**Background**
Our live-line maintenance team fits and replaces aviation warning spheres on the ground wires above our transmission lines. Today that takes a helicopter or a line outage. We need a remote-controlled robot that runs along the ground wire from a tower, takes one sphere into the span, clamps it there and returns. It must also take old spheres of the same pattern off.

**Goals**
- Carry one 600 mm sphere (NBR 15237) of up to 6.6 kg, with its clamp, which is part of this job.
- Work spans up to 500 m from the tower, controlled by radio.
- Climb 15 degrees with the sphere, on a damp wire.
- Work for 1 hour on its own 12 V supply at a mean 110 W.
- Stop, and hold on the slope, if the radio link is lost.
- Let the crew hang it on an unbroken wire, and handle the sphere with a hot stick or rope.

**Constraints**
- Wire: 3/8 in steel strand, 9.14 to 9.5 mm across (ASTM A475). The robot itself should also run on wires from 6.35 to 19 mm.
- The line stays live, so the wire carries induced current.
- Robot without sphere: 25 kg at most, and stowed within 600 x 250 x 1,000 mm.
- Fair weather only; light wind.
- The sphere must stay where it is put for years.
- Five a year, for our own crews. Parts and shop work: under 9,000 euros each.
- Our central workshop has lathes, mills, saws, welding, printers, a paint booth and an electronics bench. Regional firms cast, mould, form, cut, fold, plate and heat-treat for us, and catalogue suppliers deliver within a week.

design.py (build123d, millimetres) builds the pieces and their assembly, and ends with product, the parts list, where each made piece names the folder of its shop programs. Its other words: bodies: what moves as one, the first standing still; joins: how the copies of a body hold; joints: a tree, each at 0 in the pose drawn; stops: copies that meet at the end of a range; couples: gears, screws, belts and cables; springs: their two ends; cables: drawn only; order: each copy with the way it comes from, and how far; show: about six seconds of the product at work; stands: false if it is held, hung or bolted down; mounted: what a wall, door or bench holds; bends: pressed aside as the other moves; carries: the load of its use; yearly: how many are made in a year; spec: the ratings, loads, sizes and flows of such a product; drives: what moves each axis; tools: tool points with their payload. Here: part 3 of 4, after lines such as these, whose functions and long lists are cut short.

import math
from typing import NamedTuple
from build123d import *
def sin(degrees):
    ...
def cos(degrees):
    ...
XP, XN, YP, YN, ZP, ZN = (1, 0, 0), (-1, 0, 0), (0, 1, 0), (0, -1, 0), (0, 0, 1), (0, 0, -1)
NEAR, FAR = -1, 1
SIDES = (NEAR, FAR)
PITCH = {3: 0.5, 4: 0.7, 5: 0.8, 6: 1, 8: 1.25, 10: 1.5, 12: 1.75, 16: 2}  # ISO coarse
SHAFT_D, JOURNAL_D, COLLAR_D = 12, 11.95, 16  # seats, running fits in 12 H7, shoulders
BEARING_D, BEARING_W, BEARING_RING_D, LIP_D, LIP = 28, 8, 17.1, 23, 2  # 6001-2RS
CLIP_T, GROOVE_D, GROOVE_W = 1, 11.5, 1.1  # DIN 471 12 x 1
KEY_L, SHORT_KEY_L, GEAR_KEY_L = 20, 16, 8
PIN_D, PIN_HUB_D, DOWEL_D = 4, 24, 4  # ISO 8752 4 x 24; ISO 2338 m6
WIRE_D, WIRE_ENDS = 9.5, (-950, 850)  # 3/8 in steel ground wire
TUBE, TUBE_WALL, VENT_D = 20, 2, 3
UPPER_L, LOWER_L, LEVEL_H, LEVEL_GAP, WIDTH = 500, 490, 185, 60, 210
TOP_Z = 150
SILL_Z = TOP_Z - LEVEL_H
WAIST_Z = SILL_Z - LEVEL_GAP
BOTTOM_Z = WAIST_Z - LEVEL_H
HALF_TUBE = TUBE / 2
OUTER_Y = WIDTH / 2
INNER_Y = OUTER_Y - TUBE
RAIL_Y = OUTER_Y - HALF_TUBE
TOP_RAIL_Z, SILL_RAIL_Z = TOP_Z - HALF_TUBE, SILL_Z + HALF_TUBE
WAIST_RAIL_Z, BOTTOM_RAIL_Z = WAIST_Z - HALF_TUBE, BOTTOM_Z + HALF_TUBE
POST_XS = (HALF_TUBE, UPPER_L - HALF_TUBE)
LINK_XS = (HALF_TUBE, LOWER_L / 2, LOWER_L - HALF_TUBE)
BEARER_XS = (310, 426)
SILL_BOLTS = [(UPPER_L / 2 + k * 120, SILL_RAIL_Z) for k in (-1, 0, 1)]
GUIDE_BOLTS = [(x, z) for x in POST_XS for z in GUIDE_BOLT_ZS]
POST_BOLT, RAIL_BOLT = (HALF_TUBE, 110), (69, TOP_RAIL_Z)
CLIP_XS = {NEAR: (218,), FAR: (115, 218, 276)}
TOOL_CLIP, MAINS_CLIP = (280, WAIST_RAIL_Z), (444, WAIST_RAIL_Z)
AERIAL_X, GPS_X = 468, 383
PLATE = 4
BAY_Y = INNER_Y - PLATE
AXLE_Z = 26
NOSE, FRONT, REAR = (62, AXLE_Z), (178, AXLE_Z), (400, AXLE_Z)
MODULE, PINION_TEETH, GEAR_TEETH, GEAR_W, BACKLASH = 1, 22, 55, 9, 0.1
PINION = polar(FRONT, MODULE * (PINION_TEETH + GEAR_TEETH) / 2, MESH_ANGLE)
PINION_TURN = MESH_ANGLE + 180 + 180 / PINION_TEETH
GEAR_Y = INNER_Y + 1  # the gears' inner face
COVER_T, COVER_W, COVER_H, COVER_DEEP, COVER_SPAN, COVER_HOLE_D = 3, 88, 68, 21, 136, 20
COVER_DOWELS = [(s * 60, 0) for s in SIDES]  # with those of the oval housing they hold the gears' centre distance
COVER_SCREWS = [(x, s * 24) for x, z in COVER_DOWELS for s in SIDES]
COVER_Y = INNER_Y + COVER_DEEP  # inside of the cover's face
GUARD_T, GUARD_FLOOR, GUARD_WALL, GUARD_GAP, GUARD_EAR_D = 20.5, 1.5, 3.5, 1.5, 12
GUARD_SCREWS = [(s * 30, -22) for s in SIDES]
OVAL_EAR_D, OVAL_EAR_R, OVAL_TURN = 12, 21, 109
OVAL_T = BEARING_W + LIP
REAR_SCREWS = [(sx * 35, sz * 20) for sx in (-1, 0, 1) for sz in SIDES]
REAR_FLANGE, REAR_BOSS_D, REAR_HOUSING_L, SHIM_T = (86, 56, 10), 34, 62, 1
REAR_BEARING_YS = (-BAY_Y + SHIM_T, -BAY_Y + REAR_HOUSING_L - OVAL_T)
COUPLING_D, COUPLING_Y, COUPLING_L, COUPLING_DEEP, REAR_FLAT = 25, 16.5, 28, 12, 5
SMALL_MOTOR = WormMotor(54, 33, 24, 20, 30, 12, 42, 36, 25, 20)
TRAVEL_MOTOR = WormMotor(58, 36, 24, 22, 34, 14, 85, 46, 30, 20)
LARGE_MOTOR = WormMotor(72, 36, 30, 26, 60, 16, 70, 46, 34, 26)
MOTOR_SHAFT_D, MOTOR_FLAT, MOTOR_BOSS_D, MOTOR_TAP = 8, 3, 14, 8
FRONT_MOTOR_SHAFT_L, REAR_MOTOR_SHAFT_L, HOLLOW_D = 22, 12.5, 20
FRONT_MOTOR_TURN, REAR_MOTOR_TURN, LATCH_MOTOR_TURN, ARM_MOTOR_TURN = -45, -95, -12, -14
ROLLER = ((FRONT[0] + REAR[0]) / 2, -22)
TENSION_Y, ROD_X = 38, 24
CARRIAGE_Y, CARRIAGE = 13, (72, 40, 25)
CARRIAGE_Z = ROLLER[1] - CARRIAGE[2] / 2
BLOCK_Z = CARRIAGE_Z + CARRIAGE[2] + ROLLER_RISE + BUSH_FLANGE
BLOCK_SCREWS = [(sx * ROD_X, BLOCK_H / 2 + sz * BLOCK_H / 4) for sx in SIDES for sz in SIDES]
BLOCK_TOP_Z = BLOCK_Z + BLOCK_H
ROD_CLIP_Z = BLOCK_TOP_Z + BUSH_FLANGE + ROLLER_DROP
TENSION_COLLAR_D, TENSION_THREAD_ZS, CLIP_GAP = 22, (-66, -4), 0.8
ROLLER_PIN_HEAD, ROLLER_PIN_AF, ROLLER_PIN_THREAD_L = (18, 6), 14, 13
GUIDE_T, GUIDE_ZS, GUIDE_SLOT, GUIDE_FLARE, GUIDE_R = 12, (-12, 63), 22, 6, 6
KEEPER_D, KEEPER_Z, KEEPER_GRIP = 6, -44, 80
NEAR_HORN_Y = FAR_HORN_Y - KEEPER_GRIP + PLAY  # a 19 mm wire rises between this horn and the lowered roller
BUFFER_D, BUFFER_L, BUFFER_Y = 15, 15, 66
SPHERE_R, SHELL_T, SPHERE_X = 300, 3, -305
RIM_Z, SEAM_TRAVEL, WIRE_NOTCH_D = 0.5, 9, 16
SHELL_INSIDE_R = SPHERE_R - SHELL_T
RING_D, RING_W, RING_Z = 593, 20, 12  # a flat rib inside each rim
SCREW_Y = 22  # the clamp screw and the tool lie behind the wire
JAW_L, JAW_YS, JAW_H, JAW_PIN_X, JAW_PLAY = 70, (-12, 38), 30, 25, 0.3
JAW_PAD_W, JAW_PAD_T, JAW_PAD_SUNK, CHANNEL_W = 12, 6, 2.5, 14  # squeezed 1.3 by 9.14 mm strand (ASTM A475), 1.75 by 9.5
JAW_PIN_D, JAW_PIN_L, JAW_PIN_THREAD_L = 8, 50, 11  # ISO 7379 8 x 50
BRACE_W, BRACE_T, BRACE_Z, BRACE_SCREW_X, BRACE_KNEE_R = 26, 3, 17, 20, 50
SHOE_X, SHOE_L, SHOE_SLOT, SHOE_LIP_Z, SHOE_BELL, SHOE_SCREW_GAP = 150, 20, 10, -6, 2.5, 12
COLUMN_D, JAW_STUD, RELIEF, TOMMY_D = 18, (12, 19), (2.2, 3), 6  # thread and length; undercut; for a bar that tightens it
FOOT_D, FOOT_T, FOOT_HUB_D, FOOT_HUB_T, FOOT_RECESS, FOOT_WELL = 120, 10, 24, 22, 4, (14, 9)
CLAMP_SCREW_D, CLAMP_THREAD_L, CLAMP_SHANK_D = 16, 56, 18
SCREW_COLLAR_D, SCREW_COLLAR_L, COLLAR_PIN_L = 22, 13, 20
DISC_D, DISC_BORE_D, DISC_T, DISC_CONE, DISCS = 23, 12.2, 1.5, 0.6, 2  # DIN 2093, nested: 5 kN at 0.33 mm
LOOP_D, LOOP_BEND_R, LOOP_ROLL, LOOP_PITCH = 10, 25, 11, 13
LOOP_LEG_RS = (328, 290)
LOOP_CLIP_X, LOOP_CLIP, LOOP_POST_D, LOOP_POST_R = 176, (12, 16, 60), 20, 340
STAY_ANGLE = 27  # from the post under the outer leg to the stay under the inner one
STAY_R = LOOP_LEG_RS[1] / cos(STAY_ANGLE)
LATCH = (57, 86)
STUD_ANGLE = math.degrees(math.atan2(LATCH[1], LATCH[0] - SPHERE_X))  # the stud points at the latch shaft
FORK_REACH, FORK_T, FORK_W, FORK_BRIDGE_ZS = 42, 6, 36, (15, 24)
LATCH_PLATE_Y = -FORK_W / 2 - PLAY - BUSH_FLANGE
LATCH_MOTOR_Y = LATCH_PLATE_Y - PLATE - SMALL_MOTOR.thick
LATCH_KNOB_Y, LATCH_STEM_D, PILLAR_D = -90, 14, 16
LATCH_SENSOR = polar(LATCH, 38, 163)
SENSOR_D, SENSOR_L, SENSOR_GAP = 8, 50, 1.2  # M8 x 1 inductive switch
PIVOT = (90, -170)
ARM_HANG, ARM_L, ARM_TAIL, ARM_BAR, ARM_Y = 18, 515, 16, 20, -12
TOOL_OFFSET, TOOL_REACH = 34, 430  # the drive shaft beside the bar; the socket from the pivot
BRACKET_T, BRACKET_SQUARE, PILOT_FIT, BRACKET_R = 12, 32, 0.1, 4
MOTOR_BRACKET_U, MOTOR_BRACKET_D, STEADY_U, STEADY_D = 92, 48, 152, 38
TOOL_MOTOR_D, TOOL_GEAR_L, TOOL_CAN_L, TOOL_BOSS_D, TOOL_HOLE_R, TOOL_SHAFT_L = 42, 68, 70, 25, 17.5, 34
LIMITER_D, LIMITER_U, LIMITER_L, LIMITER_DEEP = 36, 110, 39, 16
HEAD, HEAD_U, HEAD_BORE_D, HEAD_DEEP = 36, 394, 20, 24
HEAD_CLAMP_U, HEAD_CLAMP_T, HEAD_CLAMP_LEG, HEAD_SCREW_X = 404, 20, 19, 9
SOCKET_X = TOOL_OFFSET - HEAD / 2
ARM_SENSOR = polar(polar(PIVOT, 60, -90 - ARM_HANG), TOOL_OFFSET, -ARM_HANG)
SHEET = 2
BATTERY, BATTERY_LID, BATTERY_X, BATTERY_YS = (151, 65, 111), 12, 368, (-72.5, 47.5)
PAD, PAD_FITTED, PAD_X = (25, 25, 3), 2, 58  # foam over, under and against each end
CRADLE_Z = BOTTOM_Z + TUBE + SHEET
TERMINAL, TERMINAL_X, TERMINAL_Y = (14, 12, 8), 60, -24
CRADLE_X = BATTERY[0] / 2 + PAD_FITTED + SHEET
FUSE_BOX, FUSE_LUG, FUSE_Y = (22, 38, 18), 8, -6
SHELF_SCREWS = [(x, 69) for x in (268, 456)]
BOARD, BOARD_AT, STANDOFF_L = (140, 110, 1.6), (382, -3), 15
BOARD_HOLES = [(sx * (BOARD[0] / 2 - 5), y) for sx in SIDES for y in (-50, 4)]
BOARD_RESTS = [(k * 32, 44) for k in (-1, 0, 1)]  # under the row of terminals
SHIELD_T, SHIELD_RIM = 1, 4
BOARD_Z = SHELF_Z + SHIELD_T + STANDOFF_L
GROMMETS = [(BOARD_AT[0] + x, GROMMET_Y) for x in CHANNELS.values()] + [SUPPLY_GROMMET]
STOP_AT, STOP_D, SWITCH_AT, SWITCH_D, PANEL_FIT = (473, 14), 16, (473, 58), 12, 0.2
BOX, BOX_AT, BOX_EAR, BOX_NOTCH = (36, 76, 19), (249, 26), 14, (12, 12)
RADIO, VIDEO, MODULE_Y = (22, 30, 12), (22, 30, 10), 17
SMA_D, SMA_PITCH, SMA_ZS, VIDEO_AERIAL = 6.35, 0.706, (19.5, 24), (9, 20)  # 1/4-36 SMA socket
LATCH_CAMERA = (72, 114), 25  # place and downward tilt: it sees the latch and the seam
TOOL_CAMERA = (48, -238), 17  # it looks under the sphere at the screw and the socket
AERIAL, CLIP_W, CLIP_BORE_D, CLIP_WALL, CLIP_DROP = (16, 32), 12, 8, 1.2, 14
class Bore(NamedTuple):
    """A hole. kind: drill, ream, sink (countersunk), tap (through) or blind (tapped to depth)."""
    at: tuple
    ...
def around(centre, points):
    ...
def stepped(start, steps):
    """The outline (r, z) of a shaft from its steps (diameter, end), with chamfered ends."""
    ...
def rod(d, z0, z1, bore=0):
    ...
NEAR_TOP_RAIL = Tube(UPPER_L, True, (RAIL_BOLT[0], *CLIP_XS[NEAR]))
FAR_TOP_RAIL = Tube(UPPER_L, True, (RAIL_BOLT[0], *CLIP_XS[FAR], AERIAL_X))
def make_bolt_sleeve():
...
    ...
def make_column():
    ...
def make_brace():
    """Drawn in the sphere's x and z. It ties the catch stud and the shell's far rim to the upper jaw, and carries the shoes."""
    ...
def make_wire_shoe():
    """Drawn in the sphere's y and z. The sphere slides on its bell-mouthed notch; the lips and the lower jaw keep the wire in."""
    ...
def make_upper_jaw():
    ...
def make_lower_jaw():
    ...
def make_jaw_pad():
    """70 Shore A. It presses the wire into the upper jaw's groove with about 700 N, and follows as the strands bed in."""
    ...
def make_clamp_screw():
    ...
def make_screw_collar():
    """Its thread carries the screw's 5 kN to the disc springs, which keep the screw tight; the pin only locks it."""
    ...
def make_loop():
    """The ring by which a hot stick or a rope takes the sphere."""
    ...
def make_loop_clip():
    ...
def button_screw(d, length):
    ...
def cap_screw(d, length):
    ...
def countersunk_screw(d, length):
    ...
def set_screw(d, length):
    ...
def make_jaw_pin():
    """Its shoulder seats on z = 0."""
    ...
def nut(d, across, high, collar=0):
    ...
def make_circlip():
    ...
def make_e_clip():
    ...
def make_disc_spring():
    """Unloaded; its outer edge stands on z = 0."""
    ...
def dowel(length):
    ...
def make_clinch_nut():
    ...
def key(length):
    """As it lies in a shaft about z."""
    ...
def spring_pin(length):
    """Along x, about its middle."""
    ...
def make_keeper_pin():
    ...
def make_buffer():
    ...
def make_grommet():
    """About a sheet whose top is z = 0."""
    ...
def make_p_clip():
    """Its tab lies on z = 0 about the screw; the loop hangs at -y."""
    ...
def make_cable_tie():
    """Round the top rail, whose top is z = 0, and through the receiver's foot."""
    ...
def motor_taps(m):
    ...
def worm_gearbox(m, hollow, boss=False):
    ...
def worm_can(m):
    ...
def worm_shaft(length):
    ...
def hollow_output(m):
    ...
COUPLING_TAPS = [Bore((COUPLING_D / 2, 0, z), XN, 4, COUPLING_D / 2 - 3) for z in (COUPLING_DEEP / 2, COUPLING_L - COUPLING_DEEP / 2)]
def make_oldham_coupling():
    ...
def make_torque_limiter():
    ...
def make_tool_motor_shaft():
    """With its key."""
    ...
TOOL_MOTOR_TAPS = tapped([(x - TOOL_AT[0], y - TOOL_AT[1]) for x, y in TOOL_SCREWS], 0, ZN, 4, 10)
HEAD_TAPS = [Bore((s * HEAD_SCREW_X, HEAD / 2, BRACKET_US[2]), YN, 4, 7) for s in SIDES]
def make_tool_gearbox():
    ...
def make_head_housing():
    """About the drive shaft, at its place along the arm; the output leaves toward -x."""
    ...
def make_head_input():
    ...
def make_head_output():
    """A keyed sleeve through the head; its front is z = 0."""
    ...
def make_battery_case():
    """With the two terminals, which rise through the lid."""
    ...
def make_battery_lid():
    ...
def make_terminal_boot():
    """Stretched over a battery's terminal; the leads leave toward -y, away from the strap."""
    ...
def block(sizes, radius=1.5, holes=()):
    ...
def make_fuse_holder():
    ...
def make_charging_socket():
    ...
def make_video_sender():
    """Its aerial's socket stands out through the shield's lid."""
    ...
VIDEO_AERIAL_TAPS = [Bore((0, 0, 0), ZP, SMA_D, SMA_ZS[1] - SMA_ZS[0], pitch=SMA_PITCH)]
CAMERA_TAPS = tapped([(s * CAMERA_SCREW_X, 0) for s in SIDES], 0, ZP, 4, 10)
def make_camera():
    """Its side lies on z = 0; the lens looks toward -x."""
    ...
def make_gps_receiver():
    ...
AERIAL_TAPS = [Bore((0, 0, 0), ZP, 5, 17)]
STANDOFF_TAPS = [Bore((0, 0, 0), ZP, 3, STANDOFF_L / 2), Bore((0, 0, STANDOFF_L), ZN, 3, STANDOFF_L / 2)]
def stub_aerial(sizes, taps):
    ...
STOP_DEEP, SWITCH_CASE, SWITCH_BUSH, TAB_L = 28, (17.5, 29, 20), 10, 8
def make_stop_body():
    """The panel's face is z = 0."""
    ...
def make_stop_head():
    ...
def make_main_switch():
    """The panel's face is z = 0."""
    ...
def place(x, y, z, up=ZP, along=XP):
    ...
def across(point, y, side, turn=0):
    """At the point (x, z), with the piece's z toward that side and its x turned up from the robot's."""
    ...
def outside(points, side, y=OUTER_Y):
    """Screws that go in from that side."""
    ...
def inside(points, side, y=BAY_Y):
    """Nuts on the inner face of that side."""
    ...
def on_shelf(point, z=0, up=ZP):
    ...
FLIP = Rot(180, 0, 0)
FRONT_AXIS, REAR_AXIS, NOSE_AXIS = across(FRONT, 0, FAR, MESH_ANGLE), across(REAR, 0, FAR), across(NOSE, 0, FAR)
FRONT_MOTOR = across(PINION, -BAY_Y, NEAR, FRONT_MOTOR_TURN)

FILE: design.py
PINION_AXIS = across(PINION, -GEAR_Y, NEAR, PINION_TURN)
REAR_MOTOR = across(REAR, BAY_Y - TRAVEL_MOTOR.thick, NEAR, REAR_MOTOR_TURN)
LATCH_MOTOR = across(LATCH, LATCH_MOTOR_Y, NEAR, LATCH_MOTOR_TURN)
LATCH_TURN = STUD_ANGLE + 90
LATCH_AXIS = across(LATCH, 0, FAR, LATCH_TURN)
ARM_MOTOR = across(PIVOT, ARM_MOTOR_Y, NEAR, ARM_MOTOR_TURN)
PIVOT_TURN = -90 - ARM_HANG
PIVOT_AXIS = across(PIVOT, 0, FAR, PIVOT_TURN)
ARM_WAY, ARM_BACK = Vector(-sin(ARM_HANG), 0, -cos(ARM_HANG)), Vector(cos(ARM_HANG), 0, -sin(ARM_HANG))
ARM = place(PIVOT[0], 0, PIVOT[1], ARM_WAY, ARM_BACK)
TOOL = ARM * Pos(*TOOL_AT)
SOCKET = ARM * Plane((SOCKET_X, TOOL_AT[1], TOOL_REACH), x_dir=YP, z_dir=XN).location
TENSION = place(ROLLER[0], TENSION_Y, 0)
UPPER_HALF = place(SPHERE_X, 0, 0)
LOWER_HALF = place(SPHERE_X, 0, -SEAM_TRAVEL, ZN)
LOWER_JAW = place(SPHERE_X, 0, -SEAM_TRAVEL, ZN, XN)
CLAMP_SCREW = place(SPHERE_X, SCREW_Y, 0, ZP, YP)
STUD, TAIL = (UPPER_HALF * Plane((0, 0, 0), x_dir=YP, z_dir=way).location for way in (STUD_WAY, TAIL_WAY))
BRACE = across((SPHERE_X, 0), JAW_YS[0], NEAR)
SHELL_SCREWS = [LOWER_JAW * Plane(way * SPHERE_R, z_dir=way).location for way in SHELL_SCREW_WAYS]
LOOP = LOWER_HALF * LOOP_PLANE.location
STAY = LOOP * Rot(0, STAY_ANGLE, 0)
BATTERIES = [place(BATTERY_X, y, CRADLE_Z, ZP, way) for y, way in zip(BATTERY_YS, (XN, XP))]
FUSE = place(BEARER_XS[0] - HALF_TUBE, FUSE_Y, BOTTOM_RAIL_Z, XN, YP)
CHARGE = place(BEARER_XS[1] + HALF_TUBE, FUSE_Y, BOTTOM_RAIL_Z, XP, YP)
CAMERAS = [across(at, BAY_Y, NEAR, tilt) for at, tilt in (LATCH_CAMERA, TOOL_CAMERA)]
CLIPS = [(side, (x, TOP_RAIL_Z), 90 * (1 - side)) for side in SIDES for x in CLIP_XS[side]] + [(FAR, TOOL_CLIP, 0), (FAR, MAINS_CLIP, 90)]
GUIDE_XS = [x - GUIDE_T / 2 for x in POST_XS]
STANDOFFS, RESTS = around(BOARD_AT, BOARD_HOLES), around(BOARD_AT, BOARD_RESTS)
NOSE_POST_BOLTS, TAIL_POST_BOLTS = [POST_BOLT] + GUIDE_BOLTS[:2], GUIDE_BOLTS[2:]
SLEEVES = [(tube_copy, at) for tube_copy, places in {
    "Near top rail-1": outside([(x, TOP_RAIL_Z) for x in NEAR_TOP_RAIL.bolts], NEAR),
    "Far top rail-1": outside([(x, TOP_RAIL_Z) for x in FAR_TOP_RAIL.bolts], FAR),
    **{f"{name}-{n}": outside(bolts, side) for n, side in enumerate(SIDES, 1) for name, bolts in (
        ("Sill rail", SILL_BOLTS), ("Nose post", NOSE_POST_BOLTS), ("Tail post", TAIL_POST_BOLTS), ("Lower rail", LOW_BOLTS))},
    "Far waist rail-1": outside(WAIST_BOLTS + [TOOL_CLIP, MAINS_CLIP], FAR), "Bearer-1": [FUSE], "Bearer-2": [CHARGE]}.items() for at in places]

if __name__ == "__main__":
    sill_rail, nose_post, tail_post, lower_rail = make_sill_rail(), make_nose_post(), make_tail_post(), make_lower_rail()
    lower_post, cross_bar, bearer, link_post = make_lower_post(), make_cross_bar(), make_bearer(), make_link_post()
    hub, tread, oval_housing, bush = make_wheel_hub(), make_wheel_tread(), make_oval_housing(), make_bush()
    guide, guide_rod, pillar, cradle, strap = make_wire_guide(), make_guide_rod(), make_pillar(), make_battery_cradle(), make_battery_strap()
    column, foot, backing, rim_ring, shoe = make_column(), make_shell_foot(), make_backing_disc(), make_rim_ring(), make_wire_shoe()
    disc_spring, boot, camera, short_dowel, long_dowel = make_disc_spring(), make_terminal_boot(), make_camera(), dowel(8), dowel(10)
    m4x16_button, m8x25, m5_washer = button_screw(4, 16), cap_screw(8, 25), rod(15, 0, 1, 5.3)
    outer_ring, inner_ring = rod(BEARING_D, 0, BEARING_W, BEARING_RING_D + 0.1), rod(BEARING_RING_D, 0, BEARING_W, SHAFT_D)
    circlip, long_key, hub_pin, travel_can = make_circlip(), key(KEY_L), spring_pin(PIN_HUB_D), worm_can(TRAVEL_MOTOR)
    m3x8, m4x12, m6x16 = button_screw(3, 8), button_screw(4, 12), button_screw(6, 16)
    m5x12, m5x16, m5x30, m5x35 = button_screw(5, 12), button_screw(5, 16), button_screw(5, 30), button_screw(5, 35)
    m4_sunk, m4x20, m4x25, m8x20 = countersunk_screw(4, 10), cap_screw(4, 20), cap_screw(4, 25), cap_screw(8, 20)
    m3_nut, clinch_nut, m5_lock_nut, sensor_nut = nut(3, 5.5, 2.4), make_clinch_nut(), nut(5, 8, 4.7, 1.5), nut(SENSOR_D, 13, 4)
    m4_grub, m5_sunk, short_key = set_screw(4, 6), countersunk_screw(5, 16), key(SHORT_KEY_L)
    m5_grub, standoff, sensor = set_screw(5, 6), nut(3, 5.5, STANDOFF_L), shaft(stepped(-SENSOR_L, [(SENSOR_D, 0)]))
    battery_case, battery_lid, pad, bolt_sleeve = make_battery_case(), make_battery_lid(), block(PAD), make_bolt_sleeve()
    keeper, buffer, grommet, p_clip, jaw_pin = make_keeper_pin(), make_buffer(), make_grommet(), make_p_clip(), make_jaw_pin()
    bearings = [FRONT_AXIS * Pos(0, 0, -COVER_Y), FRONT_AXIS * Pos(0, 0, BAY_Y - BEARING_W),
                *[REAR_AXIS * Pos(0, 0, y) for y in REAR_BEARING_YS], TOOL * Pos(0, 0, STEADY_U + BRACKET_T - BEARING_W)]
    plate_bolts = {NEAR: SILL_BOLTS + LOW_BOLTS, FAR: SILL_BOLTS + [POST_BOLT, RAIL_BOLT] + LOW_BOLTS + WAIST_BOLTS}

    assembly = Compound(children=[
        place(0, 0, 0, XP, YP) * rod(WIRE_D, *WIRE_ENDS),  # Ground wire-1
        # the welded frame
        place(0, -RAIL_Y, TOP_RAIL_Z, YP) * make_near_top_rail(),  # Near top rail-1
        place(0, RAIL_Y, TOP_RAIL_Z, YP) * make_far_top_rail(),  # Far top rail-1
        *[place(0, s * RAIL_Y, SILL_RAIL_Z, YN) * sill_rail for s in SIDES],  # Sill rail
        *[place(POST_XS[0], s * RAIL_Y, SILL_Z, YP, ZP) * nose_post for s in SIDES],  # Nose post
        *[place(POST_XS[1], s * RAIL_Y, SILL_Z, YN, ZP) * tail_post for s in SIDES],  # Tail post
        place(0, -RAIL_Y, WAIST_RAIL_Z, YP) * make_waist_rail(),  # Waist rail-1
        *[place(0, s * RAIL_Y, BOTTOM_RAIL_Z, YN) * lower_rail for s in SIDES],  # Lower rail
        place(0, RAIL_Y, WAIST_RAIL_Z, YP) * make_far_waist_rail(),  # Far waist rail-1
        *[place(x, s * RAIL_Y, BOTTOM_Z, up, ZP) * lower_post for s in SIDES for x, up in ((LINK_XS[0], YP), (LINK_XS[2], YN))],  # Lower post
        *[place(x, -INNER_Y, TOP_RAIL_Z, XP, YP) * cross_bar for x in (HALF_TUBE, UPPER_L / 2)],  # Cross bar
        *[place(x, -INNER_Y, WAIST_RAIL_Z, XP, YP) * cross_bar for x in LINK_XS[::2]],  # Cross bar
        *[place(x, -INNER_Y, BOTTOM_RAIL_Z, XP, YP) * bearer for x in BEARER_XS],  # Bearer
        *[place(x, RAIL_Y, WAIST_Z, XP, ZP) * link_post for x in LINK_XS],  # Link post
        place(LINK_XS[1], RAIL_Y, BOTTOM_Z + TUBE, XP, ZP) * make_mid_post(),  # Mid post-1
        place((UPPER_L - PLATE) / 2, 0, TOP_Z, XP, YP) * make_lifting_eye(),  # Lifting eye-1
        *[at * cradle for at in BATTERIES],  # Battery cradle
        *[at * Pos(0, 0, -TUBE) * bolt_sleeve for tube_copy, at in SLEEVES],  # Bolt sleeve
        # plates
        across((0, 0), -BAY_Y, NEAR) * make_near_side_plate(),  # Near side plate-1
        across((0, 0), INNER_Y, NEAR) * make_far_side_plate(),  # Far side plate-1
        across((0, 0), -BAY_Y, NEAR) * make_near_arm_plate(),  # Near arm plate-1
        across((0, 0), INNER_Y, NEAR) * make_far_arm_plate(),  # Far arm plate-1
        *[at * m5x35 for s in SIDES for at in outside(plate_bolts[s], s)],  # Plate bolt
        *[at * m5_lock_nut for s in SIDES for at in inside(plate_bolts[s], s)],  # Plate nut
        # front drive
        FRONT_MOTOR * worm_gearbox(TRAVEL_MOTOR, False, boss=True),  # Front gearbox-1
        FRONT_MOTOR * travel_can,  # Front motor-1
        across(PINION, -BAY_Y, NEAR, PINION_TURN) * worm_shaft(FRONT_MOTOR_SHAFT_L),  # Front motor shaft-1
        PINION_AXIS * make_pinion(),  # Pinion-1
        PINION_AXIS * Plane((MOTOR_FLAT + 6, 0, PINION_HOLES[0].at[2]), z_dir=XP).location * m4_grub,  # Pinion screw-1
        FRONT_AXIS * make_front_shaft(),  # Front shaft-1
        FRONT_AXIS * Pos(0, 0, -GEAR_Y - GEAR_W) * make_gear(),  # Gear-1
        FRONT_AXIS * Pos(0, 0, FRONT_SHAFT_KEYS[0][0]) * key(GEAR_KEY_L),  # Gear key-1

        FRONT_AXIS * Pos(0, 0, BEARING_W - COVER_Y) * make_gear_spacer(),  # Gear spacer-1
        across(FRONT, -INNER_Y, NEAR) * make_gear_cover(),  # Gear cover-1
        across(FRONT, -INNER_Y - GUARD_T, FAR) * make_gear_guard(),  # Gear guard-1
        *[at * m4x12 for at in inside(around(FRONT, GUARD_SCREWS), NEAR)],  # Guard screw
        *[across(FRONT, s * (y - OVAL_T), s, OVAL_TURN) * oval_housing for s, y in ((NEAR, COVER_Y), (FAR, BAY_Y))],  # Oval housing
        *[at * m4x12 for s, y in ((NEAR, COVER_Y + COVER_T), (FAR, INNER_Y)) for at in outside(around(FRONT, OVAL_SCREWS), s, y)],  # Oval screw
        *[at * m5x12 for at in outside(around(FRONT, COVER_SCREWS), NEAR, INNER_Y + COVER_T)],  # Cover screw
        *[at * clinch_nut for at in inside(around(FRONT, COVER_SCREWS), NEAR)],  # Cover nut
        *[at * short_dowel for at in outside(around(FRONT, COVER_DOWELS), NEAR, BAY_Y)],  # Cover dowel
        *[at * long_dowel for at in inside(around(FRONT, OVAL_DOWELS), NEAR, COVER_Y + COVER_T)],  # Housing dowel
        # rear drive
        across(REAR, -BAY_Y, NEAR) * make_rear_housing(),  # Rear housing-1
        *[at * m5x12 for at in outside(around(REAR, REAR_SCREWS), NEAR, INNER_Y)],  # Housing screw
        REAR_AXIS * rod(BEARING_D - 0.1, -BAY_Y, SHIM_T - BAY_Y, 20),  # Shim ring-1
        REAR_AXIS * make_rear_shaft(),  # Rear shaft-1
        REAR_AXIS * Pos(0, 0, COUPLING_Y) * make_oldham_coupling(),  # Oldham coupling-1
        *[REAR_AXIS * Plane((flat + 6, 0, COUPLING_Y + tap.at[2]), z_dir=XP).location * m4_grub
          for flat, tap in zip((REAR_FLAT, MOTOR_FLAT), COUPLING_TAPS)],  # Coupling screw
        REAR_MOTOR * worm_gearbox(TRAVEL_MOTOR, False),  # Rear gearbox-1
        REAR_MOTOR * travel_can,  # Rear motor-1
        across(REAR, BAY_Y - TRAVEL_MOTOR.thick, NEAR) * worm_shaft(REAR_MOTOR_SHAFT_L),  # Rear motor shaft-1
        *[at * hub for at in (FRONT_AXIS, REAR_AXIS)],  # Wheel hub
        *[at * tread for at in (FRONT_AXIS, REAR_AXIS)],  # Wheel tread
        *[at * outer_ring for at in bearings],  # Bearing outer ring
        *[at * inner_ring for at in bearings],  # Bearing inner ring
        # nose roller and wire guides
        NOSE_AXIS * make_nose_axle(),  # Nose axle-1
        NOSE_AXIS * make_nose_roller(),  # Nose roller-1
        *[at * m6x16 for s in SIDES for at in outside([NOSE], s, INNER_Y)],  # Axle screw
        *[place(x, 0, 0, XP, YP) * guide for x in GUIDE_XS],  # Wire guide
        *[at * m5x35 for s in SIDES for at in outside(GUIDE_BOLTS, s)],  # Guide bolt
        *[across((x, KEEPER_Z), NEAR_HORN_Y, NEAR) * keeper for x in POST_XS],  # Keeper pin
        *[place(GUIDE_XS[0], s * BUFFER_Y, AXLE_Z, XN, YP) * buffer for s in SIDES],  # Buffer
        # pressure roller
        place(ROLLER[0], 0, BLOCK_Z) * make_guide_block(),  # Guide block-1
        *[at * m5x16 for at in outside(around((ROLLER[0], BLOCK_Z), BLOCK_SCREWS), FAR, INNER_Y)],  # Block screw
        place(ROLLER[0], 0, CARRIAGE_Z) * make_carriage(),  # Carriage-1
        place(ROLLER[0] - ROD_X, BOND_Y, CARRIAGE_Z, ZN) * button_screw(4, 10),  # Bonding screw-1
        *[TENSION * Pos(x, 0) * guide_rod for x, y in RODS],  # Guide rod
        across(ROLLER, 0, FAR) * make_roller_pin(),  # Roller pin-1
        across(ROLLER, 0, FAR) * make_pressure_roller(),  # Pressure roller-1
        TENSION * make_tension_screw(),  # Tension screw-1
        TENSION * Pos(0, 0, BLOCK_Z - CLIP_GAP - CLIP_T) * Rot(0, 0, -90) * make_e_clip(),  # Tension clip-1
        TENSION * Pos(0, 0, BLOCK_TOP_Z) * make_tension_spring(),  # Tension spring-1
        # latch
        across((0, 0), LATCH_PLATE_Y, NEAR) * make_latch_plate(),  # Latch plate-1
        *[across(p, -INNER_Y, FAR) * pillar for p in (POST_BOLT, RAIL_BOLT)],  # Pillar
        *[at * m5x35 for at in outside((POST_BOLT, RAIL_BOLT), NEAR)],  # Pillar bolt
        *[across(p, LATCH_PLATE_Y, FAR) * m5_sunk for p in (POST_BOLT, RAIL_BOLT)],  # Pillar screw
        LATCH_MOTOR * worm_gearbox(SMALL_MOTOR, True),  # Latch gearbox-1
        LATCH_MOTOR * worm_can(SMALL_MOTOR),  # Latch motor-1
        across(LATCH, LATCH_MOTOR_Y, NEAR, LATCH_TURN) * hollow_output(SMALL_MOTOR),  # Latch motor output-1
        LATCH_AXIS * make_latch_shaft(),  # Latch shaft-1
        across(LATCH, FORK_W / 2, NEAR, STUD_ANGLE) * make_latch_fork(),  # Latch fork-1
        across(LATCH, LATCH_KNOB_Y, NEAR, LATCH_TURN) * make_knob(),  # Knob-1
        # arm and tool
        ARM_MOTOR * worm_gearbox(LARGE_MOTOR, True),  # Arm gearbox-1
        ARM_MOTOR * worm_can(LARGE_MOTOR),  # Arm motor-1
        across(PIVOT, ARM_MOTOR_Y, NEAR, PIVOT_TURN) * hollow_output(LARGE_MOTOR),  # Arm motor output-1
        PIVOT_AXIS * make_pivot_shaft(),  # Pivot shaft-1
        PIVOT_AXIS * Pos(0, 0, ARM_Y) * make_arm_bar(),  # Arm bar-1
        *[at * Pos(0, 0, seats[0][0]) * short_key for at, seats in ((PIVOT_AXIS, PIVOT_SHAFT_KEYS), (TOOL, DRIVE_SHAFT_KEYS))],  # Short key
        ARM * Pos(0, 0, MOTOR_BRACKET_U) * make_motor_bracket(),  # Motor bracket-1
        ARM * Pos(0, 0, STEADY_U) * make_shaft_steady(),  # Shaft steady-1
        ARM * Pos(0, 0, HEAD_CLAMP_U) * make_head_clamp(),  # Head clamp-1
        *[ARM * Plane((0, BAR_AT[1] + BRACKET_SQUARE / 2, u), z_dir=YP).location * m4x20 for u in BRACKET_US],  # Bracket screw
        TOOL * Pos(0, 0, MOTOR_BRACKET_U) * make_tool_gearbox(),  # Tool gearbox-1
        TOOL * Pos(0, 0, MOTOR_BRACKET_U - TOOL_GEAR_L) * shaft(stepped(-TOOL_CAN_L - 4, [(18, -TOOL_CAN_L), (TOOL_MOTOR_D, 0)])),  # Tool motor-1
        TOOL * Pos(0, 0, MOTOR_BRACKET_U) * make_tool_motor_shaft(),  # Tool motor shaft-1
        *[ARM * Pos(x, y, MOTOR_BRACKET_U + BRACKET_T) * m4x20 for x, y in TOOL_SCREWS],  # Tool motor screw
        TOOL * Pos(0, 0, LIMITER_U) * make_torque_limiter(),  # Torque limiter-1
        TOOL * make_drive_shaft(),  # Drive shaft-1
        TOOL * make_head_housing(),  # Head housing-1
        TOOL * make_head_input(),  # Head input-1
        SOCKET * make_head_output(),  # Head output-1
        *[ARM * Plane((x, HEAD_FACE_Y + HEAD_CLAMP_LEG, BRACKET_US[2]), z_dir=YP).location * m4x25 for x in HEAD_SCREW_XS],  # Head screw
        SOCKET * make_socket(),  # Socket-1
        SOCKET * make_socket_spring(),  # Socket spring-1
        # small parts of all joints
        *[at * m4_sunk for at in outside(FRONT_MOTOR_SCREWS, NEAR, INNER_Y) + outside(REAR_MOTOR_SCREWS + ARM_MOTOR_SCREWS, FAR, INNER_Y)],  # Motor screw
        *[across(p, LATCH_PLATE_Y, FAR) * m4_sunk for p in LATCH_MOTOR_SCREWS],  # Motor screw
        *[TENSION * Pos(x, 0, z) * turn * bush for z, turn in ((BLOCK_TOP_Z, Rot()), (BLOCK_Z, FLIP)) for x, y in RODS],  # Bush
        *[across(p, y, s) * bush for p, y, s in ((LATCH, LATCH_PLATE_Y, FAR), (PIVOT, -BAY_Y, FAR), (PIVOT, BAY_Y, NEAR))],  # Bush
        *[at * Pos(0, 0, seats[-1][0]) * long_key for at, seats in ((FRONT_AXIS, FRONT_SHAFT_KEYS), (REAR_AXIS, REAR_SHAFT_KEYS),
          (LATCH_AXIS, LATCH_SHAFT_KEYS), (PIVOT_AXIS, PIVOT_SHAFT_KEYS), (TOOL, DRIVE_SHAFT_KEYS), (SOCKET, SOCKET_KEYS))],  # Key
        *[at * Pos(0, 0, z + (GROOVE_W - CLIP_T) / 2) * circlip for at, grooves in ((FRONT_AXIS, FRONT_SHAFT_GROOVES), (REAR_AXIS, REAR_SHAFT_GROOVES),
          (NOSE_AXIS, NOSE_AXLE_GROOVES), (PIVOT_AXIS, PIVOT_SHAFT_GROOVES)) for z in grooves],  # Circlip
        *[TENSION * Pos(x, 0, ROD_CLIP_Z) * circlip for x, y in RODS],  # Circlip
        SOCKET * Pos(0, 0, -HEAD - CLIP_T) * circlip,  # Circlip-10
        *[LATCH_AXIS * Pos(0, 0, hole.at[2]) * hub_pin for hole in LATCH_SHAFT_HOLES],  # Spring pin
        across(LATCH_SENSOR, -FORK_W / 2 - SENSOR_GAP, FAR) * sensor,  # Proximity switch-1
        across(ARM_SENSOR, SCREW_Y + TOOL_MOTOR_D / 2 + SENSOR_GAP, NEAR) * sensor,  # Proximity switch-2
        across(LATCH_SENSOR, LATCH_PLATE_Y - PLATE, NEAR) * sensor_nut,  # Sensor nut-1
        across(ARM_SENSOR, INNER_Y, FAR) * sensor_nut,  # Sensor nut-2
        # supply
        *[at * Pos(0, 0, PAD_FITTED) * battery_case for at in BATTERIES],  # Battery case
        *[at * Pos(0, 0, PAD_FITTED) * battery_lid for at in BATTERIES],  # Battery lid
        *[at * Pos(s * TERMINAL_X, TERMINAL_Y, PAD_FITTED + BATTERY[2]) * boot for at in BATTERIES for s in SIDES],  # Terminal boot
        *[at * Pos(0, 0, CRADLE_TOP_Z) * strap for at in BATTERIES],  # Battery strap
        *[at * Pos(s * PAD_X, 0, z) * pad for at in BATTERIES for z in (0, CRADLE_TOP_Z - PAD[2]) for s in SIDES],  # Battery pad
        *[at * Plane((s * (CRADLE_X - SHEET), 0, CRADLE_TOP_Z / 2), z_dir=(-s, 0, 0)).location * pad for at in BATTERIES for s in SIDES],  # Battery pad
        *[at * Pos(x, y, CRADLE_TOP_Z + SHEET) * m5x12 for at in BATTERIES for x, y in STRAP_BOLTS],  # Strap screw
        *[at * Pos(x, y, CRADLE_TOP_Z - SHEET) * FLIP * m5_lock_nut for at in BATTERIES for x, y in STRAP_BOLTS],  # Strap nut
        FUSE * make_fuse_holder(),  # Fuse holder-1
        CHARGE * make_charging_socket(),  # Charging socket-1
        *[at * Pos(0, 0, FUSE_LUG) * m5x35 for at in (FUSE, CHARGE)],  # Fuse bolt
        *[at * Pos(0, 0, -TUBE) * FLIP * m5_lock_nut for at in (FUSE, CHARGE)],  # Fuse nut
        # the shelf and its electronics
        place(0, 0, 0) * make_shelf(),  # Shelf-1
        *[at * m5x12 for s in SIDES for at in outside(SHELF_SCREWS, s, INNER_Y + SHEET)],  # Shelf screw
        *[at * clinch_nut for s in SIDES for at in inside(SHELF_SCREWS, s)],  # Shelf nut
        *[on_shelf(p) * grommet for p in GROMMETS],  # Grommet
        on_shelf(BOARD_AT) * make_shield_plate(),  # Shield plate-1
        *[on_shelf(p, SHIELD_T) * standoff for p in STANDOFFS],  # Standoff
        *[on_shelf(p, SHIELD_T) * standoff for p in RESTS],  # Board rest
        *[on_shelf(p, -SHEET, ZN) * m3x8 for p in STANDOFFS + RESTS],  # Standoff screw
        place(*BOARD_AT, BOARD_Z) * make_relay_board(),  # Relay board-1
        *[place(*p, BOARD_Z + BOARD[2]) * m3x8 for p in STANDOFFS],  # Board screw
        on_shelf(BOX_AT) * make_shield_box(),  # Shield box-1
        on_shelf(BOX_AT) * make_shield_lid(),  # Shield lid-1
        on_shelf(BOX_AT, SHIELD_T) * Pos(0, MODULE_Y) * block(RADIO),  # Radio receiver-1
        on_shelf(BOX_AT, SHIELD_T) * Pos(0, -MODULE_Y) * make_video_sender(),  # Video sender-1
        on_shelf(BOX_AT, SHIELD_T) * Pos(0, -MODULE_Y, SMA_ZS[0]) * stub_aerial(VIDEO_AERIAL, VIDEO_AERIAL_TAPS),  # Video aerial-1
        *[on_shelf(p, 2 * SHIELD_T) * m3x8 for p in around(BOX_AT, BOX_SCREWS)],  # Lid screw
        *[on_shelf(p, -SHEET, ZN) * m3_nut for p in around(BOX_AT, BOX_SCREWS)],  # Lid nut
        on_shelf(STOP_AT) * make_stop_body(),  # Stop button body-1
        on_shelf(STOP_AT) * make_stop_head(),  # Stop button head-1
        on_shelf(STOP_AT, -SHEET, ZN) * rod(20, 0, 4, STOP_D),  # Stop button nut-1
        on_shelf(SWITCH_AT) * make_main_switch(),  # Main switch-1
        on_shelf(SWITCH_AT) * nut(SWITCH_D, 14, 2.5),  # Main switch nut-1
        *[at * camera for at in CAMERAS],  # Camera
        *[at * m4x12 for at in outside(LATCH_CAMERA_SCREWS + TOOL_CAMERA_SCREWS, FAR, INNER_Y)],  # Camera screw
        place(GPS_X, -RAIL_Y, TOP_Z) * make_gps_receiver(),  # Satellite receiver-1
        place(GPS_X, -RAIL_Y, TOP_Z) * make_cable_tie(),  # Cable tie-1
        across((AERIAL_X, TOP_RAIL_Z), INNER_Y, NEAR) * stub_aerial(AERIAL, AERIAL_TAPS),  # Aerial-1
        across((AERIAL_X, TOP_RAIL_Z), OUTER_Y, FAR) * m5x35,  # Aerial bolt-1
        *[across(p, s * INNER_Y, -s, turn) * p_clip for s, p, turn in CLIPS],  # P-clip
        *[across(p, s * OUTER_Y, s) * m5x30 for s, p, turn in CLIPS],  # Clip bolt
        *[across(p, s * (INNER_Y - 2 * CLIP_WALL), -s) * m5_lock_nut for s, p, turn in CLIPS],  # Clip nut
        # the sphere
        UPPER_HALF * make_upper_shell(),  # Upper shell-1
        LOWER_HALF * make_lower_shell(),  # Lower shell-1
        *[at * Pos(0, 0, RING_Z) * rim_ring for at in (UPPER_HALF, LOWER_HALF)],  # Rim ring
        *[at * foot for at in (UPPER_HALF, LOWER_JAW)],  # Shell foot
        *[at * column for at in (UPPER_HALF, LOWER_JAW)],  # Column
        *[at * Pos(0, 0, SHELL_INSIDE_R - FOOT_WELL[1]) * m8x25 for at in (UPPER_HALF, LOWER_JAW)],  # Foot screw
        *[at * m5_washer for at in SHELL_SCREWS],  # Shell washer
        *[at * Pos(0, 0, 1) * m5x12 for at in SHELL_SCREWS],  # Shell screw
        UPPER_HALF * make_upper_jaw(),  # Upper jaw-1
        LOWER_JAW * make_lower_jaw(),  # Lower jaw-1
        LOWER_JAW * Pos(0, 0, JAW_PAD_SUNK) * make_jaw_pad(),  # Jaw pad-1
        *[UPPER_HALF * Pos(x, y) * FLIP * jaw_pin for x, y in JAW_PINS],  # Jaw pin
        CLAMP_SCREW * make_clamp_screw(),  # Clamp screw-1
        *[CLAMP_SCREW * Pos(0, 0, JAW_H + k * DISC_T) * disc_spring for k in range(DISCS)],  # Disc spring
        CLAMP_SCREW * Pos(0, 0, SCREW_COLLAR_Z) * make_screw_collar(),  # Screw collar-1
        CLAMP_SCREW * Pos(0, 0, CLAMP_SCREW_HOLES[0].at[2]) * spring_pin(COLLAR_PIN_L),  # Collar pin-1
        BRACE * make_brace(),  # Brace-1
        *[BRACE * Pos(x, z, BRACE_T) * m6x16 for x, z in BRACE_SCREWS],  # Brace screw
        *[place(SPHERE_X + s * SHOE_X - SHOE_L / 2, 0, 0, XP, YP) * shoe for s in SIDES],  # Wire shoe
        *[BRACE * Pos(x, z, BRACE_T) * m4x16_button for x, z in SHOE_SCREWS],  # Shoe screw
        STUD * make_catch_stud(),  # Catch stud-1
        STUD * Pos(0, 0, BACKING_R - BRACE_T) * FLIP * m8x25,  # Stud screw-1
        TAIL * Pos(0, 0, SPHERE_R) * rod(24, 0, 2, 8.4),  # Brace washer-1
        TAIL * Pos(0, 0, SPHERE_R + 2) * button_screw(8, 25),  # Brace bolt-1
        TAIL * Pos(0, 0, BACKING_R - BRACE_T) * FLIP * nut(8, 13, 6.8, 2.4),  # Brace nut-1
        LOOP * make_loop_post(),  # Loop post-1
        STAY * make_loop_stay(),  # Loop stay-1
        *[at * backing for at in (STUD, LOOP, STAY, TAIL)],  # Backing disc
        *[at * Pos(0, 0, BACKING_R) * FLIP * m8x20 for at in (LOOP, STAY)],  # Backing screw
        LOOP * make_loop(),  # Loop-1
        LOOP * Pos(LOOP_CLIP_X, 0, LOOP_CLIP_R) * make_loop_clip(),  # Loop clip-1
        *[LOOP * Pos(x, 0, r) * turn * Pos(0, 0, LOOP_D / 2 + 6) * m5_grub for x, r, turn in (
            (0, LOOP_LEG_RS[0], Rot()), (LOOP_CLIP_X, LOOP_LEG_RS[0], Rot()), (LOOP_CLIP_X, LOOP_LEG_RS[1], FLIP))],  # Loop screw
        STAY * Plane((0, LOOP_D / 2 + 6, STAY_R), z_dir=YP).location * m5_grub,  # Loop screw-4
    ])


# ================================================================ the product
def c(name, *numbers):
    """Copies of a piece: those numbers, or the first."""
    return [f"{name}-{n}" for n in numbers or (1,)]


def all_of(name, count):
    return c(name, *range(1, count + 1))


def one(*names):
    return [f"{name}-1" for name in names]


def way(at, direction):
    """A direction of a placed piece, in the robot's axes."""
    return tuple(round(v, 6) + 0 for v in (at * Pos(*direction)).position - at.position)


def inner(holes):
    return [{"male": False, "d": h.d, "pitch": h.lead, "from": h.at, "to": tuple(Vector(h.at) + Vector(h.along) * h.depth)} for h in holes]


def outer(d, z0, z1, pitch=0):
    return [{"male": True, "d": d, "pitch": pitch or PITCH[d], "from": (0, 0, z0), "to": (0, 0, z1)}]


def made(material, finish, *names):
    return {name: {"folder": name.lower().replace(" ", "_"), "material": material, "finish": finish} for name in names}


def standard(size, *names, finish="blackened steel"):
    return {name: {"bought": size, "finish": finish} for name in names}


def bought(unit, material, finish, grams, **more):
    return {"bought": unit, "material": material, "finish": finish, "grams": grams, **more}


def worm_gearmotor(prefix, output, unit, motor, grams, housing=("PA6-GF30", "black plastic")):
    return {f"{prefix} gearbox": bought(unit, *housing, grams[0], threads=inner(motor_taps(motor))),
            f"{prefix} motor": bought(unit, "steel", "zinc steel", grams[1]),
            f"{prefix} motor {output}": bought(unit, "steel", "steel", grams[2])}


TOOL_MOTOR = "planetary gear motor 42 mm, 12 V 75 W, 100:1, 30 rpm, 12 N m"
TRAVEL_UNIT, DIE_CAST = "worm gear motor 12 V 70 W for 20 min, with thermal cut-out, {}", ("aluminium A380", "black paint")
ANGLE_HEAD = "nutrunner's right-angle gearbox 2:1, 36 mm, case-hardened spiral bevels, 12 mm keyed hollow shafts, 30 N m for short times"
ACCUMULATOR = "sealed lead battery 12 V 10 Ah, 151 x 65 x 111, with screw terminals"
STOP_BUTTON = "emergency stop switch for a 16 mm hole, red 40 mm mushroom head, latching, 1 NC, 3 A"
TOGGLE = "toggle switch M12, on-off, SPST, 30 A 12 V"
KEY_NAME = "key DIN 6885 A 4 x 4 x {}"

PIECES = {
    **made("aluminium 6063-T6", "aluminium", "Near top rail", "Far top rail", "Sill rail", "Nose post", "Tail post", "Waist rail",
           "Far waist rail", "Lower rail", "Lower post", "Cross bar", "Bearer", "Link post", "Mid post"),
    **made("aluminium 6061-T6", "aluminium", "Near side plate", "Far side plate", "Near arm plate", "Far arm plate", "Latch plate",
           "Oval housing", "Rear housing", "Wheel hub", "Gear spacer", "Guide block", "Carriage", "Pillar", "Arm bar", "Motor bracket",
           "Shaft steady", "Shell foot", "Column", "Upper jaw", "Lower jaw", "Catch stud", "Backing disc", "Bolt sleeve", "Lifting eye"),
    **made("aluminium 6061-T6", "black anodised", "Latch fork", "Head clamp", "Loop post", "Loop stay", "Loop clip"),
    **made("aluminium 6061-T4", "black paint", "Loop"),
    **made("aluminium 7075-T6", "aluminium", "Drive shaft"),
    **made("aluminium 5052-H32", "aluminium", "Gear cover", "Shelf", "Battery cradle", "Battery strap", "Brace"),
    **made("steel DC01", "black paint", "Shield plate"),
    **made("steel DC01", "zinc steel", "Shield box", "Shield lid"),
    **made("stainless steel 303", "stainless steel", "Front shaft", "Rear shaft", "Nose axle", "Guide rod", "Roller pin", "Tension screw",
           "Pivot shaft", "Clamp screw", "Screw collar"),
    **made("stainless steel 304", "stainless steel", "Tension spring", "Socket spring"),
    **made("steel C45", "blackened steel", "Pinion", "Gear", "Latch shaft"),
    **made("alloy steel 42CrMo4", "blackened steel", "Socket"),
    **made("phosphor bronze", "bronze", "Pressure roller", "Bush"),
    **made("acetal (POM)", "black plastic", "Nose roller", "Wire guide", "Knob", "Gear guard", "Wire shoe"),
    **made("TPU", "black rubber", "Wheel tread"),
    **made("rubber EPDM", "black rubber", "Jaw pad"),
    **made("ASA", "#f26a1b plastic", "Upper shell", "Lower shell", "Rim ring"),
    **made("FR4", "green", "Relay board"),
    "Ground wire": bought("galvanised steel ground wire 3/8 in, a length of the span", "steel", "zinc steel", 730),
    **worm_gearmotor("Front", "shaft", TRAVEL_UNIT.format("12:1, 0.92 N m at 380 rpm, 8 mm shaft with flat"), TRAVEL_MOTOR, (270, 620, 14), DIE_CAST),
    **worm_gearmotor("Rear", "shaft", TRAVEL_UNIT.format("30:1, 1.6 N m at 152 rpm, self-locking, with Hall encoder"), TRAVEL_MOTOR, (290, 620, 11), DIE_CAST),
    **worm_gearmotor("Latch", "output", "worm gear motor 12 V 4 W, 3 rpm, 0.8 N m, hollow shaft, with slip clutch and limit switches",
                     SMALL_MOTOR, (190, 190, 40)),
    **worm_gearmotor("Arm", "output", "worm gear motor 12 V 30 W, 6 rpm, 10 N m, self-locking, hollow shaft, with 15 N m slip clutch and Hall encoder",
                     LARGE_MOTOR, (400, 620, 50)),
    "Tool gearbox": bought(TOOL_MOTOR, "steel", "blackened steel", 430, threads=inner(TOOL_MOTOR_TAPS)),
    "Tool motor": bought(TOOL_MOTOR, "steel", "zinc steel", 340),
    "Tool motor shaft": bought(TOOL_MOTOR, "steel", "steel", 40),
    "Head housing": bought(ANGLE_HEAD, "aluminium", "aluminium", 170, threads=inner(HEAD_TAPS)),
    "Head input": bought(ANGLE_HEAD, "steel", "steel", 50),
    "Head output": bought(ANGLE_HEAD, "steel", "steel", 65),
    "Torque limiter": bought("torque limiter coupling 36 x 39, keyed hubs 12 x 12, set to 11 N m", "steel", "steel", 190),
    "Oldham coupling": bought("Oldham coupling 25 x 28, set screw hubs 12 x 8, 4 N m, for 1.5 mm offset", "aluminium", "aluminium", 26, threads=inner(COUPLING_TAPS)),
    **standard("BEARING 6001", "Bearing outer ring", "Bearing inner ring", finish="steel"),
    **standard("ISO7380 M5x35", "Plate bolt", "Guide bolt", "Pillar bolt", "Fuse bolt", "Aerial bolt"),
    **standard("ISO7380 M5x30", "Clip bolt"),
    **standard("ISO7380 M5x16", "Block screw"),
    **standard("ISO10642 M5x16", "Pillar screw"),
    **standard("ISO7380 M5x12", "Cover screw", "Housing screw", "Strap screw", "Shelf screw"),
    **standard("ISO7380 M6x16", "Axle screw"),
    **standard("ISO7380 M4x12", "Oval screw", "Guard screw", "Camera screw"),
    **standard("ISO7380 M4x10", "Bonding screw"),
    **standard("ISO7380 M3x8", "Standoff screw", "Lid screw", "Board screw"),
    **standard("ISO10642 M4x10", "Motor screw"),
    **standard("ISO4762 M4x20", "Bracket screw", "Tool motor screw"),
    **standard("ISO4762 M4x25", "Head screw"),
    **standard("ISO4762 M8x20", "Backing screw", finish="stainless steel"),
    **standard("ISO4762 M8x25", "Stud screw", "Foot screw", finish="stainless steel"),
    **standard("ISO7380 M8x25", "Brace bolt", finish="stainless steel"),
    **standard("ISO7380 M6x16", "Brace screw", finish="stainless steel"),
    **standard("ISO7380 M5x12", "Shell screw", finish="stainless steel"),
    **standard("ISO7380 M4x16", "Shoe screw", finish="stainless steel"),
    **standard("ISO7040 M8", "Brace nut", finish="stainless steel"),
    **standard("ISO2338 4x8", "Cover dowel", finish="steel"),
    **standard("ISO2338 4x10", "Housing dowel", finish="steel"),
    **standard("ISO4026 M4x6", "Pinion screw", "Coupling screw"),
    **standard("ISO4026 M5x6", "Loop screw", finish="stainless steel"),
    **standard("ISO7040 M5", "Plate nut", "Strap nut", "Fuse nut", "Clip nut", finish="zinc steel"),
    **standard("CLINCH M5", "Cover nut", "Shelf nut", finish="zinc steel"),
    **standard("DIN6799 8", "Tension clip"),
    **standard("ISO4032 M3", "Lid nut", finish="zinc steel"),
    **standard("ISO4035 M8x1", "Sensor nut", finish="nickel plated"),
    "Shell washer": bought("large washer ISO7093 M5, 15 x 1, stainless", "stainless steel 304", "stainless steel", 1.2),

    "Brace washer": bought("large washer ISO7093 M8, 24 x 2, stainless", "stainless steel 304", "stainless steel", 6.3),
    "Disc spring": bought("disc spring DIN 2093, 23 x 12.2 x 1.5, stainless, 3000 N", "stainless spring steel 301", "stainless steel", 3.5),
    "Collar pin": bought("stainless spring pin ISO 8752 4 x 20", "stainless steel 301", "stainless steel", 1.2),
    "Key": bought(KEY_NAME.format(KEY_L), "steel C45", "steel", 2.4),
    "Short key": bought(KEY_NAME.format(SHORT_KEY_L), "steel C45", "steel", 1.9),
    "Gear key": bought(KEY_NAME.format(GEAR_KEY_L), "steel C45", "steel", 0.9),
    "Circlip": bought("shaft circlip DIN 471 12 x 1, groove 11.5 x 1.1", "spring steel", "blackened spring steel", 0.5),
    "Spring pin": bought("spring pin ISO 8752 4 x 24", "spring steel", "oiled spring steel", 1.4),
    "Shim ring": bought("shim DIN 988 20 x 28 x 1", "steel", "steel", 2.4),
    "Keeper pin": bought("ball lock pin 6 x 80, T handle and lanyard, stainless, 16 kN double shear", "stainless steel 304", "stainless steel", 27),
    "Jaw pin": bought("shoulder screw 8 x 50, M6, ISO 7379, stainless", "stainless steel 304", "stainless steel", 26, threads=outer(6, 0, -JAW_PIN_THREAD_L)),
    "Buffer": bought("rubber buffer 15 x 15 M4, one stud 10 mm", "rubber", "black rubber", 6, threads=outer(4, 0, -10)),
    "Grommet": bought("rubber grommet for an 18 mm hole, 18 x 14, 2 mm panel", "rubber", "black rubber", 1.6),
    "P-clip": bought("nylon P-clip 8 mm, 12 wide, M5, black", "PA6", "black plastic", 1, flexible=True),
    "Cable tie": bought("cable tie 3.6 x 200, nylon, 180 N", "PA66", "black plastic", 1, flexible=True),
    "Standoff": bought("brass standoff M3 x 15, tapped through", "brass", "brass", 2.6, threads=inner(STANDOFF_TAPS)),
    "Board rest": bought("nylon standoff M3 x 15, tapped through", "PA66", "black plastic", 0.4, threads=inner(STANDOFF_TAPS)),
    "Battery case": bought(ACCUMULATOR, "ABS", "#f0c814 plastic", 2900),
    "Battery lid": bought(ACCUMULATOR, "ABS", "white plastic", 90),
    "Battery pad": bought("EPDM foam tape 25 x 3, self-adhesive", "EPDM foam", "black rubber", 0.3),
    "Terminal boot": bought("insulating boot for a 14 x 12 battery terminal", "rubber", "black rubber", 2),
    "Fuse holder": bought("two-way blade fuse holder with lid, common output and two 20 A fuses, 32 V", "PA6", "#e8661c plastic", 30),
    "Charging socket": bought("charging socket, two keyed and shrouded poles, 30 A, with loop-through terminals", "PA6", "black plastic", 25),
    "Main switch": bought(TOGGLE, "brass", "nickel plated", 26, threads=outer(SWITCH_D, -SHEET, SWITCH_BUSH, 1)),
    "Main switch nut": bought("panel nut M12 x 1, 14 across flats", "brass", "nickel plated", 1.2, threads=inner([Bore((0, 0, 0), ZP, SWITCH_D, 2.5, pitch=1)])),
    "Stop button body": bought(STOP_BUTTON, "PA6", "black plastic", 10, threads=outer(STOP_D, -9.5, -0.5, 1)),
    "Stop button head": bought(STOP_BUTTON, "PA6", "red plastic", 10),
    "Stop button nut": bought("panel ring nut M16 x 1", "PA6", "grey plastic", 1.5, threads=inner([Bore((0, 0, 0), ZP, STOP_D, 4, pitch=1)])),
    "Proximity switch": bought("inductive proximity switch M8 x 1 x 50, 10 to 30 V, NPN open collector, 4 mm", "brass", "nickel plated", 18,
                               threads=outer(SENSOR_D, -SENSOR_L, 0, 1)),
    "Radio receiver": bought("telemetry radio module 915 MHz, 5 V, 0.5 W", "ABS", "blue plastic", 12),
    "Video sender": bought("video transmitter 5.8 GHz, 7 to 24 V, 2 W, two switched inputs, SMA socket", "aluminium", "black", 14, threads=outer(SMA_D, VIDEO[2], SMA_ZS[1], SMA_PITCH)),
    "Video aerial": bought("stub aerial 5.8 GHz, SMA plug", "brass", "black plastic", 4, threads=inner(VIDEO_AERIAL_TAPS)),
    "Camera": bought("weatherproof video camera 12 V 1 W, 150 degree lens", "aluminium", "black", 45, threads=inner(CAMERA_TAPS)),
    "Satellite receiver": bought("GPS receiver with aerial, 5 V 0.2 W", "ABS", "black plastic", 22),
    "Aerial": bought("stub aerial 915 MHz, M5 base", "TPU", "black rubber", 12, threads=inner(AERIAL_TAPS)),
}
for name, threads in {
    "Latch plate": inner(h for h in LATCH_PLATE_HOLES if h.kind == "tap"),
    "Far arm plate": inner(h for h in FAR_ARM_PLATE_HOLES if h.kind == "tap"),
    "Roller pin": outer(8, CARRIAGE_Y + 2.5, CARRIAGE_Y + ROLLER_PIN_THREAD_L),
    "Tension screw": outer(10, *TENSION_THREAD_ZS),
    "Carriage": inner(h for h in CARRIAGE_HOLES if h.kind != "ream"),
    "Column": outer(JAW_STUD[0], JAW_H - JAW_STUD[1], JAW_H - RELIEF[1]) + inner(COLUMN_HOLES[:1]),
    "Screw collar": inner(SCREW_COLLAR_HOLES[:1]),
    "Shell foot": inner(h for h in FOOT_HOLES if h.kind == "tap"),
    "Upper jaw": inner(h for h in UPPER_JAW_HOLES if h.kind != "drill"),
    "Lower jaw": inner(LOWER_JAW_HOLES[:2]),
    "Clamp screw": outer(CLAMP_SCREW_D, SCREW_SHOULDER_Z - CLAMP_THREAD_L, SCREW_SHOULDER_Z) + outer(SHAFT_D, *COLLAR_THREAD_ZS),
}.items():
    PIECES[name]["threads"] = threads


# ---------------------------------------------------------------- order of assembly
def put(copies, side=None, travel=0, **more):
    return {"put": copies, **({"from": side, "travel": travel} if side else {}), **more}


def built(name, steps, side=None, travel=0, **more):
    """A group that is built aside, and put in."""
    return [{"group": name, "steps": steps}, put([f"@{name}"], side, travel, **more)]


def bearing(n):
    return c("Bearing outer ring", n) + c("Bearing inner ring", n)


def wheel(n):
    return built(f"wheel {n}", [put(c("Wheel hub", n)), put(c("Wheel tread", n), YP, 35)], YP, 120)


def gearmotor(prefix, output):
    return one(f"{prefix} gearbox", f"{prefix} motor", f"{prefix} motor {output}")


DOWN_ARM, UP_ARM = way(ARM, ZP), way(ARM, ZN)
FRAME_STEPS = [
    put(c("Lower rail", 1, 2)), put(all_of("Bearer", 2), ZP, 30), put(all_of("Battery cradle", 2), ZP, 30),
    put(all_of("Lower post", 4) + one("Mid post"), ZP, 200), put(one("Waist rail", "Far waist rail"), ZP, 30),
    put(c("Cross bar", 3, 4), ZP, 30), put(all_of("Link post", 3), ZP, 30), put(c("Sill rail", 2), ZP, 30),
    put(c("Nose post", 2) + c("Tail post", 2), ZP, 30), put(one("Far top rail"), ZP, 30), put(c("Cross bar", 1, 2), YN, 30),
    *built("near side", [put(c("Sill rail", 1)), put(c("Nose post", 1) + c("Tail post", 1), ZP, 30), put(one("Near top rail"), ZP, 30)], YN, 30),
    put(one("Lifting eye"), ZP, 30),
    *[put([f"Bolt sleeve-{n}" for n, (tube_copy, at) in enumerate(SLEEVES, 1) if way(at, ZP) == side], side, 25) for side in (YN, YP, XN, XP)],
]
TRAVEL_STEPS = [
    *built("near plate", [put(one("Near side plate")), put(all_of("Cover nut", 4) + c("Shelf nut", 1, 2), YP, 5)], XP, 510),
    put(c("Plate bolt", 1, 2, 3), YN, 40), put(c("Plate nut", 1, 2, 3), path=[(0, 15, 0), (0, 0, -40), (0, -50, 0)]),
    put(all_of("Cover dowel", 2), YN, 30), put(gearmotor("Front", "shaft"), path=[(0, 60, 0), (-75, 0, 0), (0, 0, 220)]), put(c("Motor screw", 1, 2, 3), YN, 40),
    put(one("Pinion"), YN, 30), put(one("Pinion screw"), way(PINION_AXIS, XP), 10),
    put(one("Gear guard"), YN, 30), put(all_of("Guard screw", 2), YP, 200),
    *built("front axle", [
        put(one("Front shaft")), put(c("Key", 1) + one("Gear key"), way(FRONT_AXIS, XP), 10), *wheel(1), put(c("Circlip", 2), YP, 70),
        *built("far housing", [put(c("Oval housing", 2)), put(bearing(2), YP, 12)], YP, 15)], YP, 220),
    put(one("Gear"), YN, 30), put(one("Gear spacer"), YN, 20),
    *built("gear cover", [put(c("Oval housing", 1)), put(bearing(1), YN, 12), put(all_of("Housing dowel", 2), YN, 12), put(one("Gear cover"), YN, 30),
                          put(c("Oval screw", 1, 2), YN, 15)], YN, 30),
    put(all_of("Cover screw", 4), YN, 30), put(c("Circlip", 1), YN, 10),
    *built("far plate", [put(one("Far side plate")), put(c("Shelf nut", 3, 4), YN, 10)], path=[(0, 0, -22), (510, 0, 0)]),
    put(c("Plate bolt", 6, 7, 8, 9, 10), YP, 40), put(c("Plate nut", 6, 7, 8), path=[(0, -15, 0), (0, 0, -40), (0, -190, 0)]),
    put(c("Plate nut", 9), path=[(0, -15, 0), (-30, 0, 0)]), put(c("Plate nut", 10), path=[(0, -15, 0), (0, 0, 30)]), put(c("Oval screw", 3, 4), YP, 35),
    *built("rear drive", [
        put(one("Rear housing")), put(bearing(4), YN, 65),  # by its outer ring; a tube through the lip then backs its inner ring
        *built("rear shaft", [put(one("Rear shaft")), put(bearing(3), YN, 12)], YN, 115), put(one("Shim ring"), YN, 5),
        put(c("Circlip", 3), YP, 50), put(c("Key", 2), XP, 40), *wheel(2), put(c("Circlip", 4), YP, 20), put(one("Oldham coupling"), YP, 20),
        put(gearmotor("Rear", "shaft"), YP, 20), put(all_of("Coupling screw", 2), XP, 12)], ZP, 240),
    put(all_of("Housing screw", 6), YN, 35), put(c("Motor screw", 4, 5, 6, 7), YP, 35),
    *built("nose roller", [put(one("Nose axle")), put(one("Nose roller"), YP, 100), put(c("Circlip", 5), YP, 70)], XN, 100),
    put(c("Axle screw", 1), YN, 40), put(c("Axle screw", 2), YP, 40),
    *built("pressure roller", [
        put(one("Guide block")), put(c("Bush", 1, 2), ZP, 10), put(c("Bush", 3, 4), ZN, 10),
        *built("carriage", [put(one("Carriage")), put(all_of("Guide rod", 2), ZN, 110), put(one("Bonding screw"), ZN, 15),
                            *built("roller", [put(one("Roller pin")), put(one("Pressure roller"), YP, 45)], YN, 50)], ZN, 80),
        put(c("Circlip", 8, 9), ZP, 10)], path=[(22, 0, 0), (0, 0, 200)]),
    put(all_of("Block screw", 4), YP, 40), put(one("Tension spring"), ZP, 120),
    put(c("Wire guide", 1), XN, 30), put(c("Wire guide", 2), XP, 30), put(c("Guide bolt", 1, 2, 3, 4), YN, 40), put(c("Guide bolt", 5, 6, 7, 8), YP, 40),
    put(all_of("Buffer", 2), XN, 20),
]
LATCH_STEPS = [
    *built("latch drive", [
        put(one("Latch plate")), put(c("Bush", 5), YP, 10), put(gearmotor("Latch", "output"), YN, 10), put(c("Motor screw", 12, 13, 14, 15), YP, 15),
        put(c("Proximity switch", 1), YN, 65), put(c("Sensor nut", 1), YN, 60), put(all_of("Pillar", 2), YN, 10), put(all_of("Pillar screw", 2), YP, 20)],
        path=[(0, 5, 0), (25, 0, 0), (0, 0, 120)]),
    put(all_of("Pillar bolt", 2), YN, 40), put(c("Camera", 1), path=[(0, -15, 0), (0, 0, 60)]), put(c("Camera screw", 1, 2), YP, 35),
]
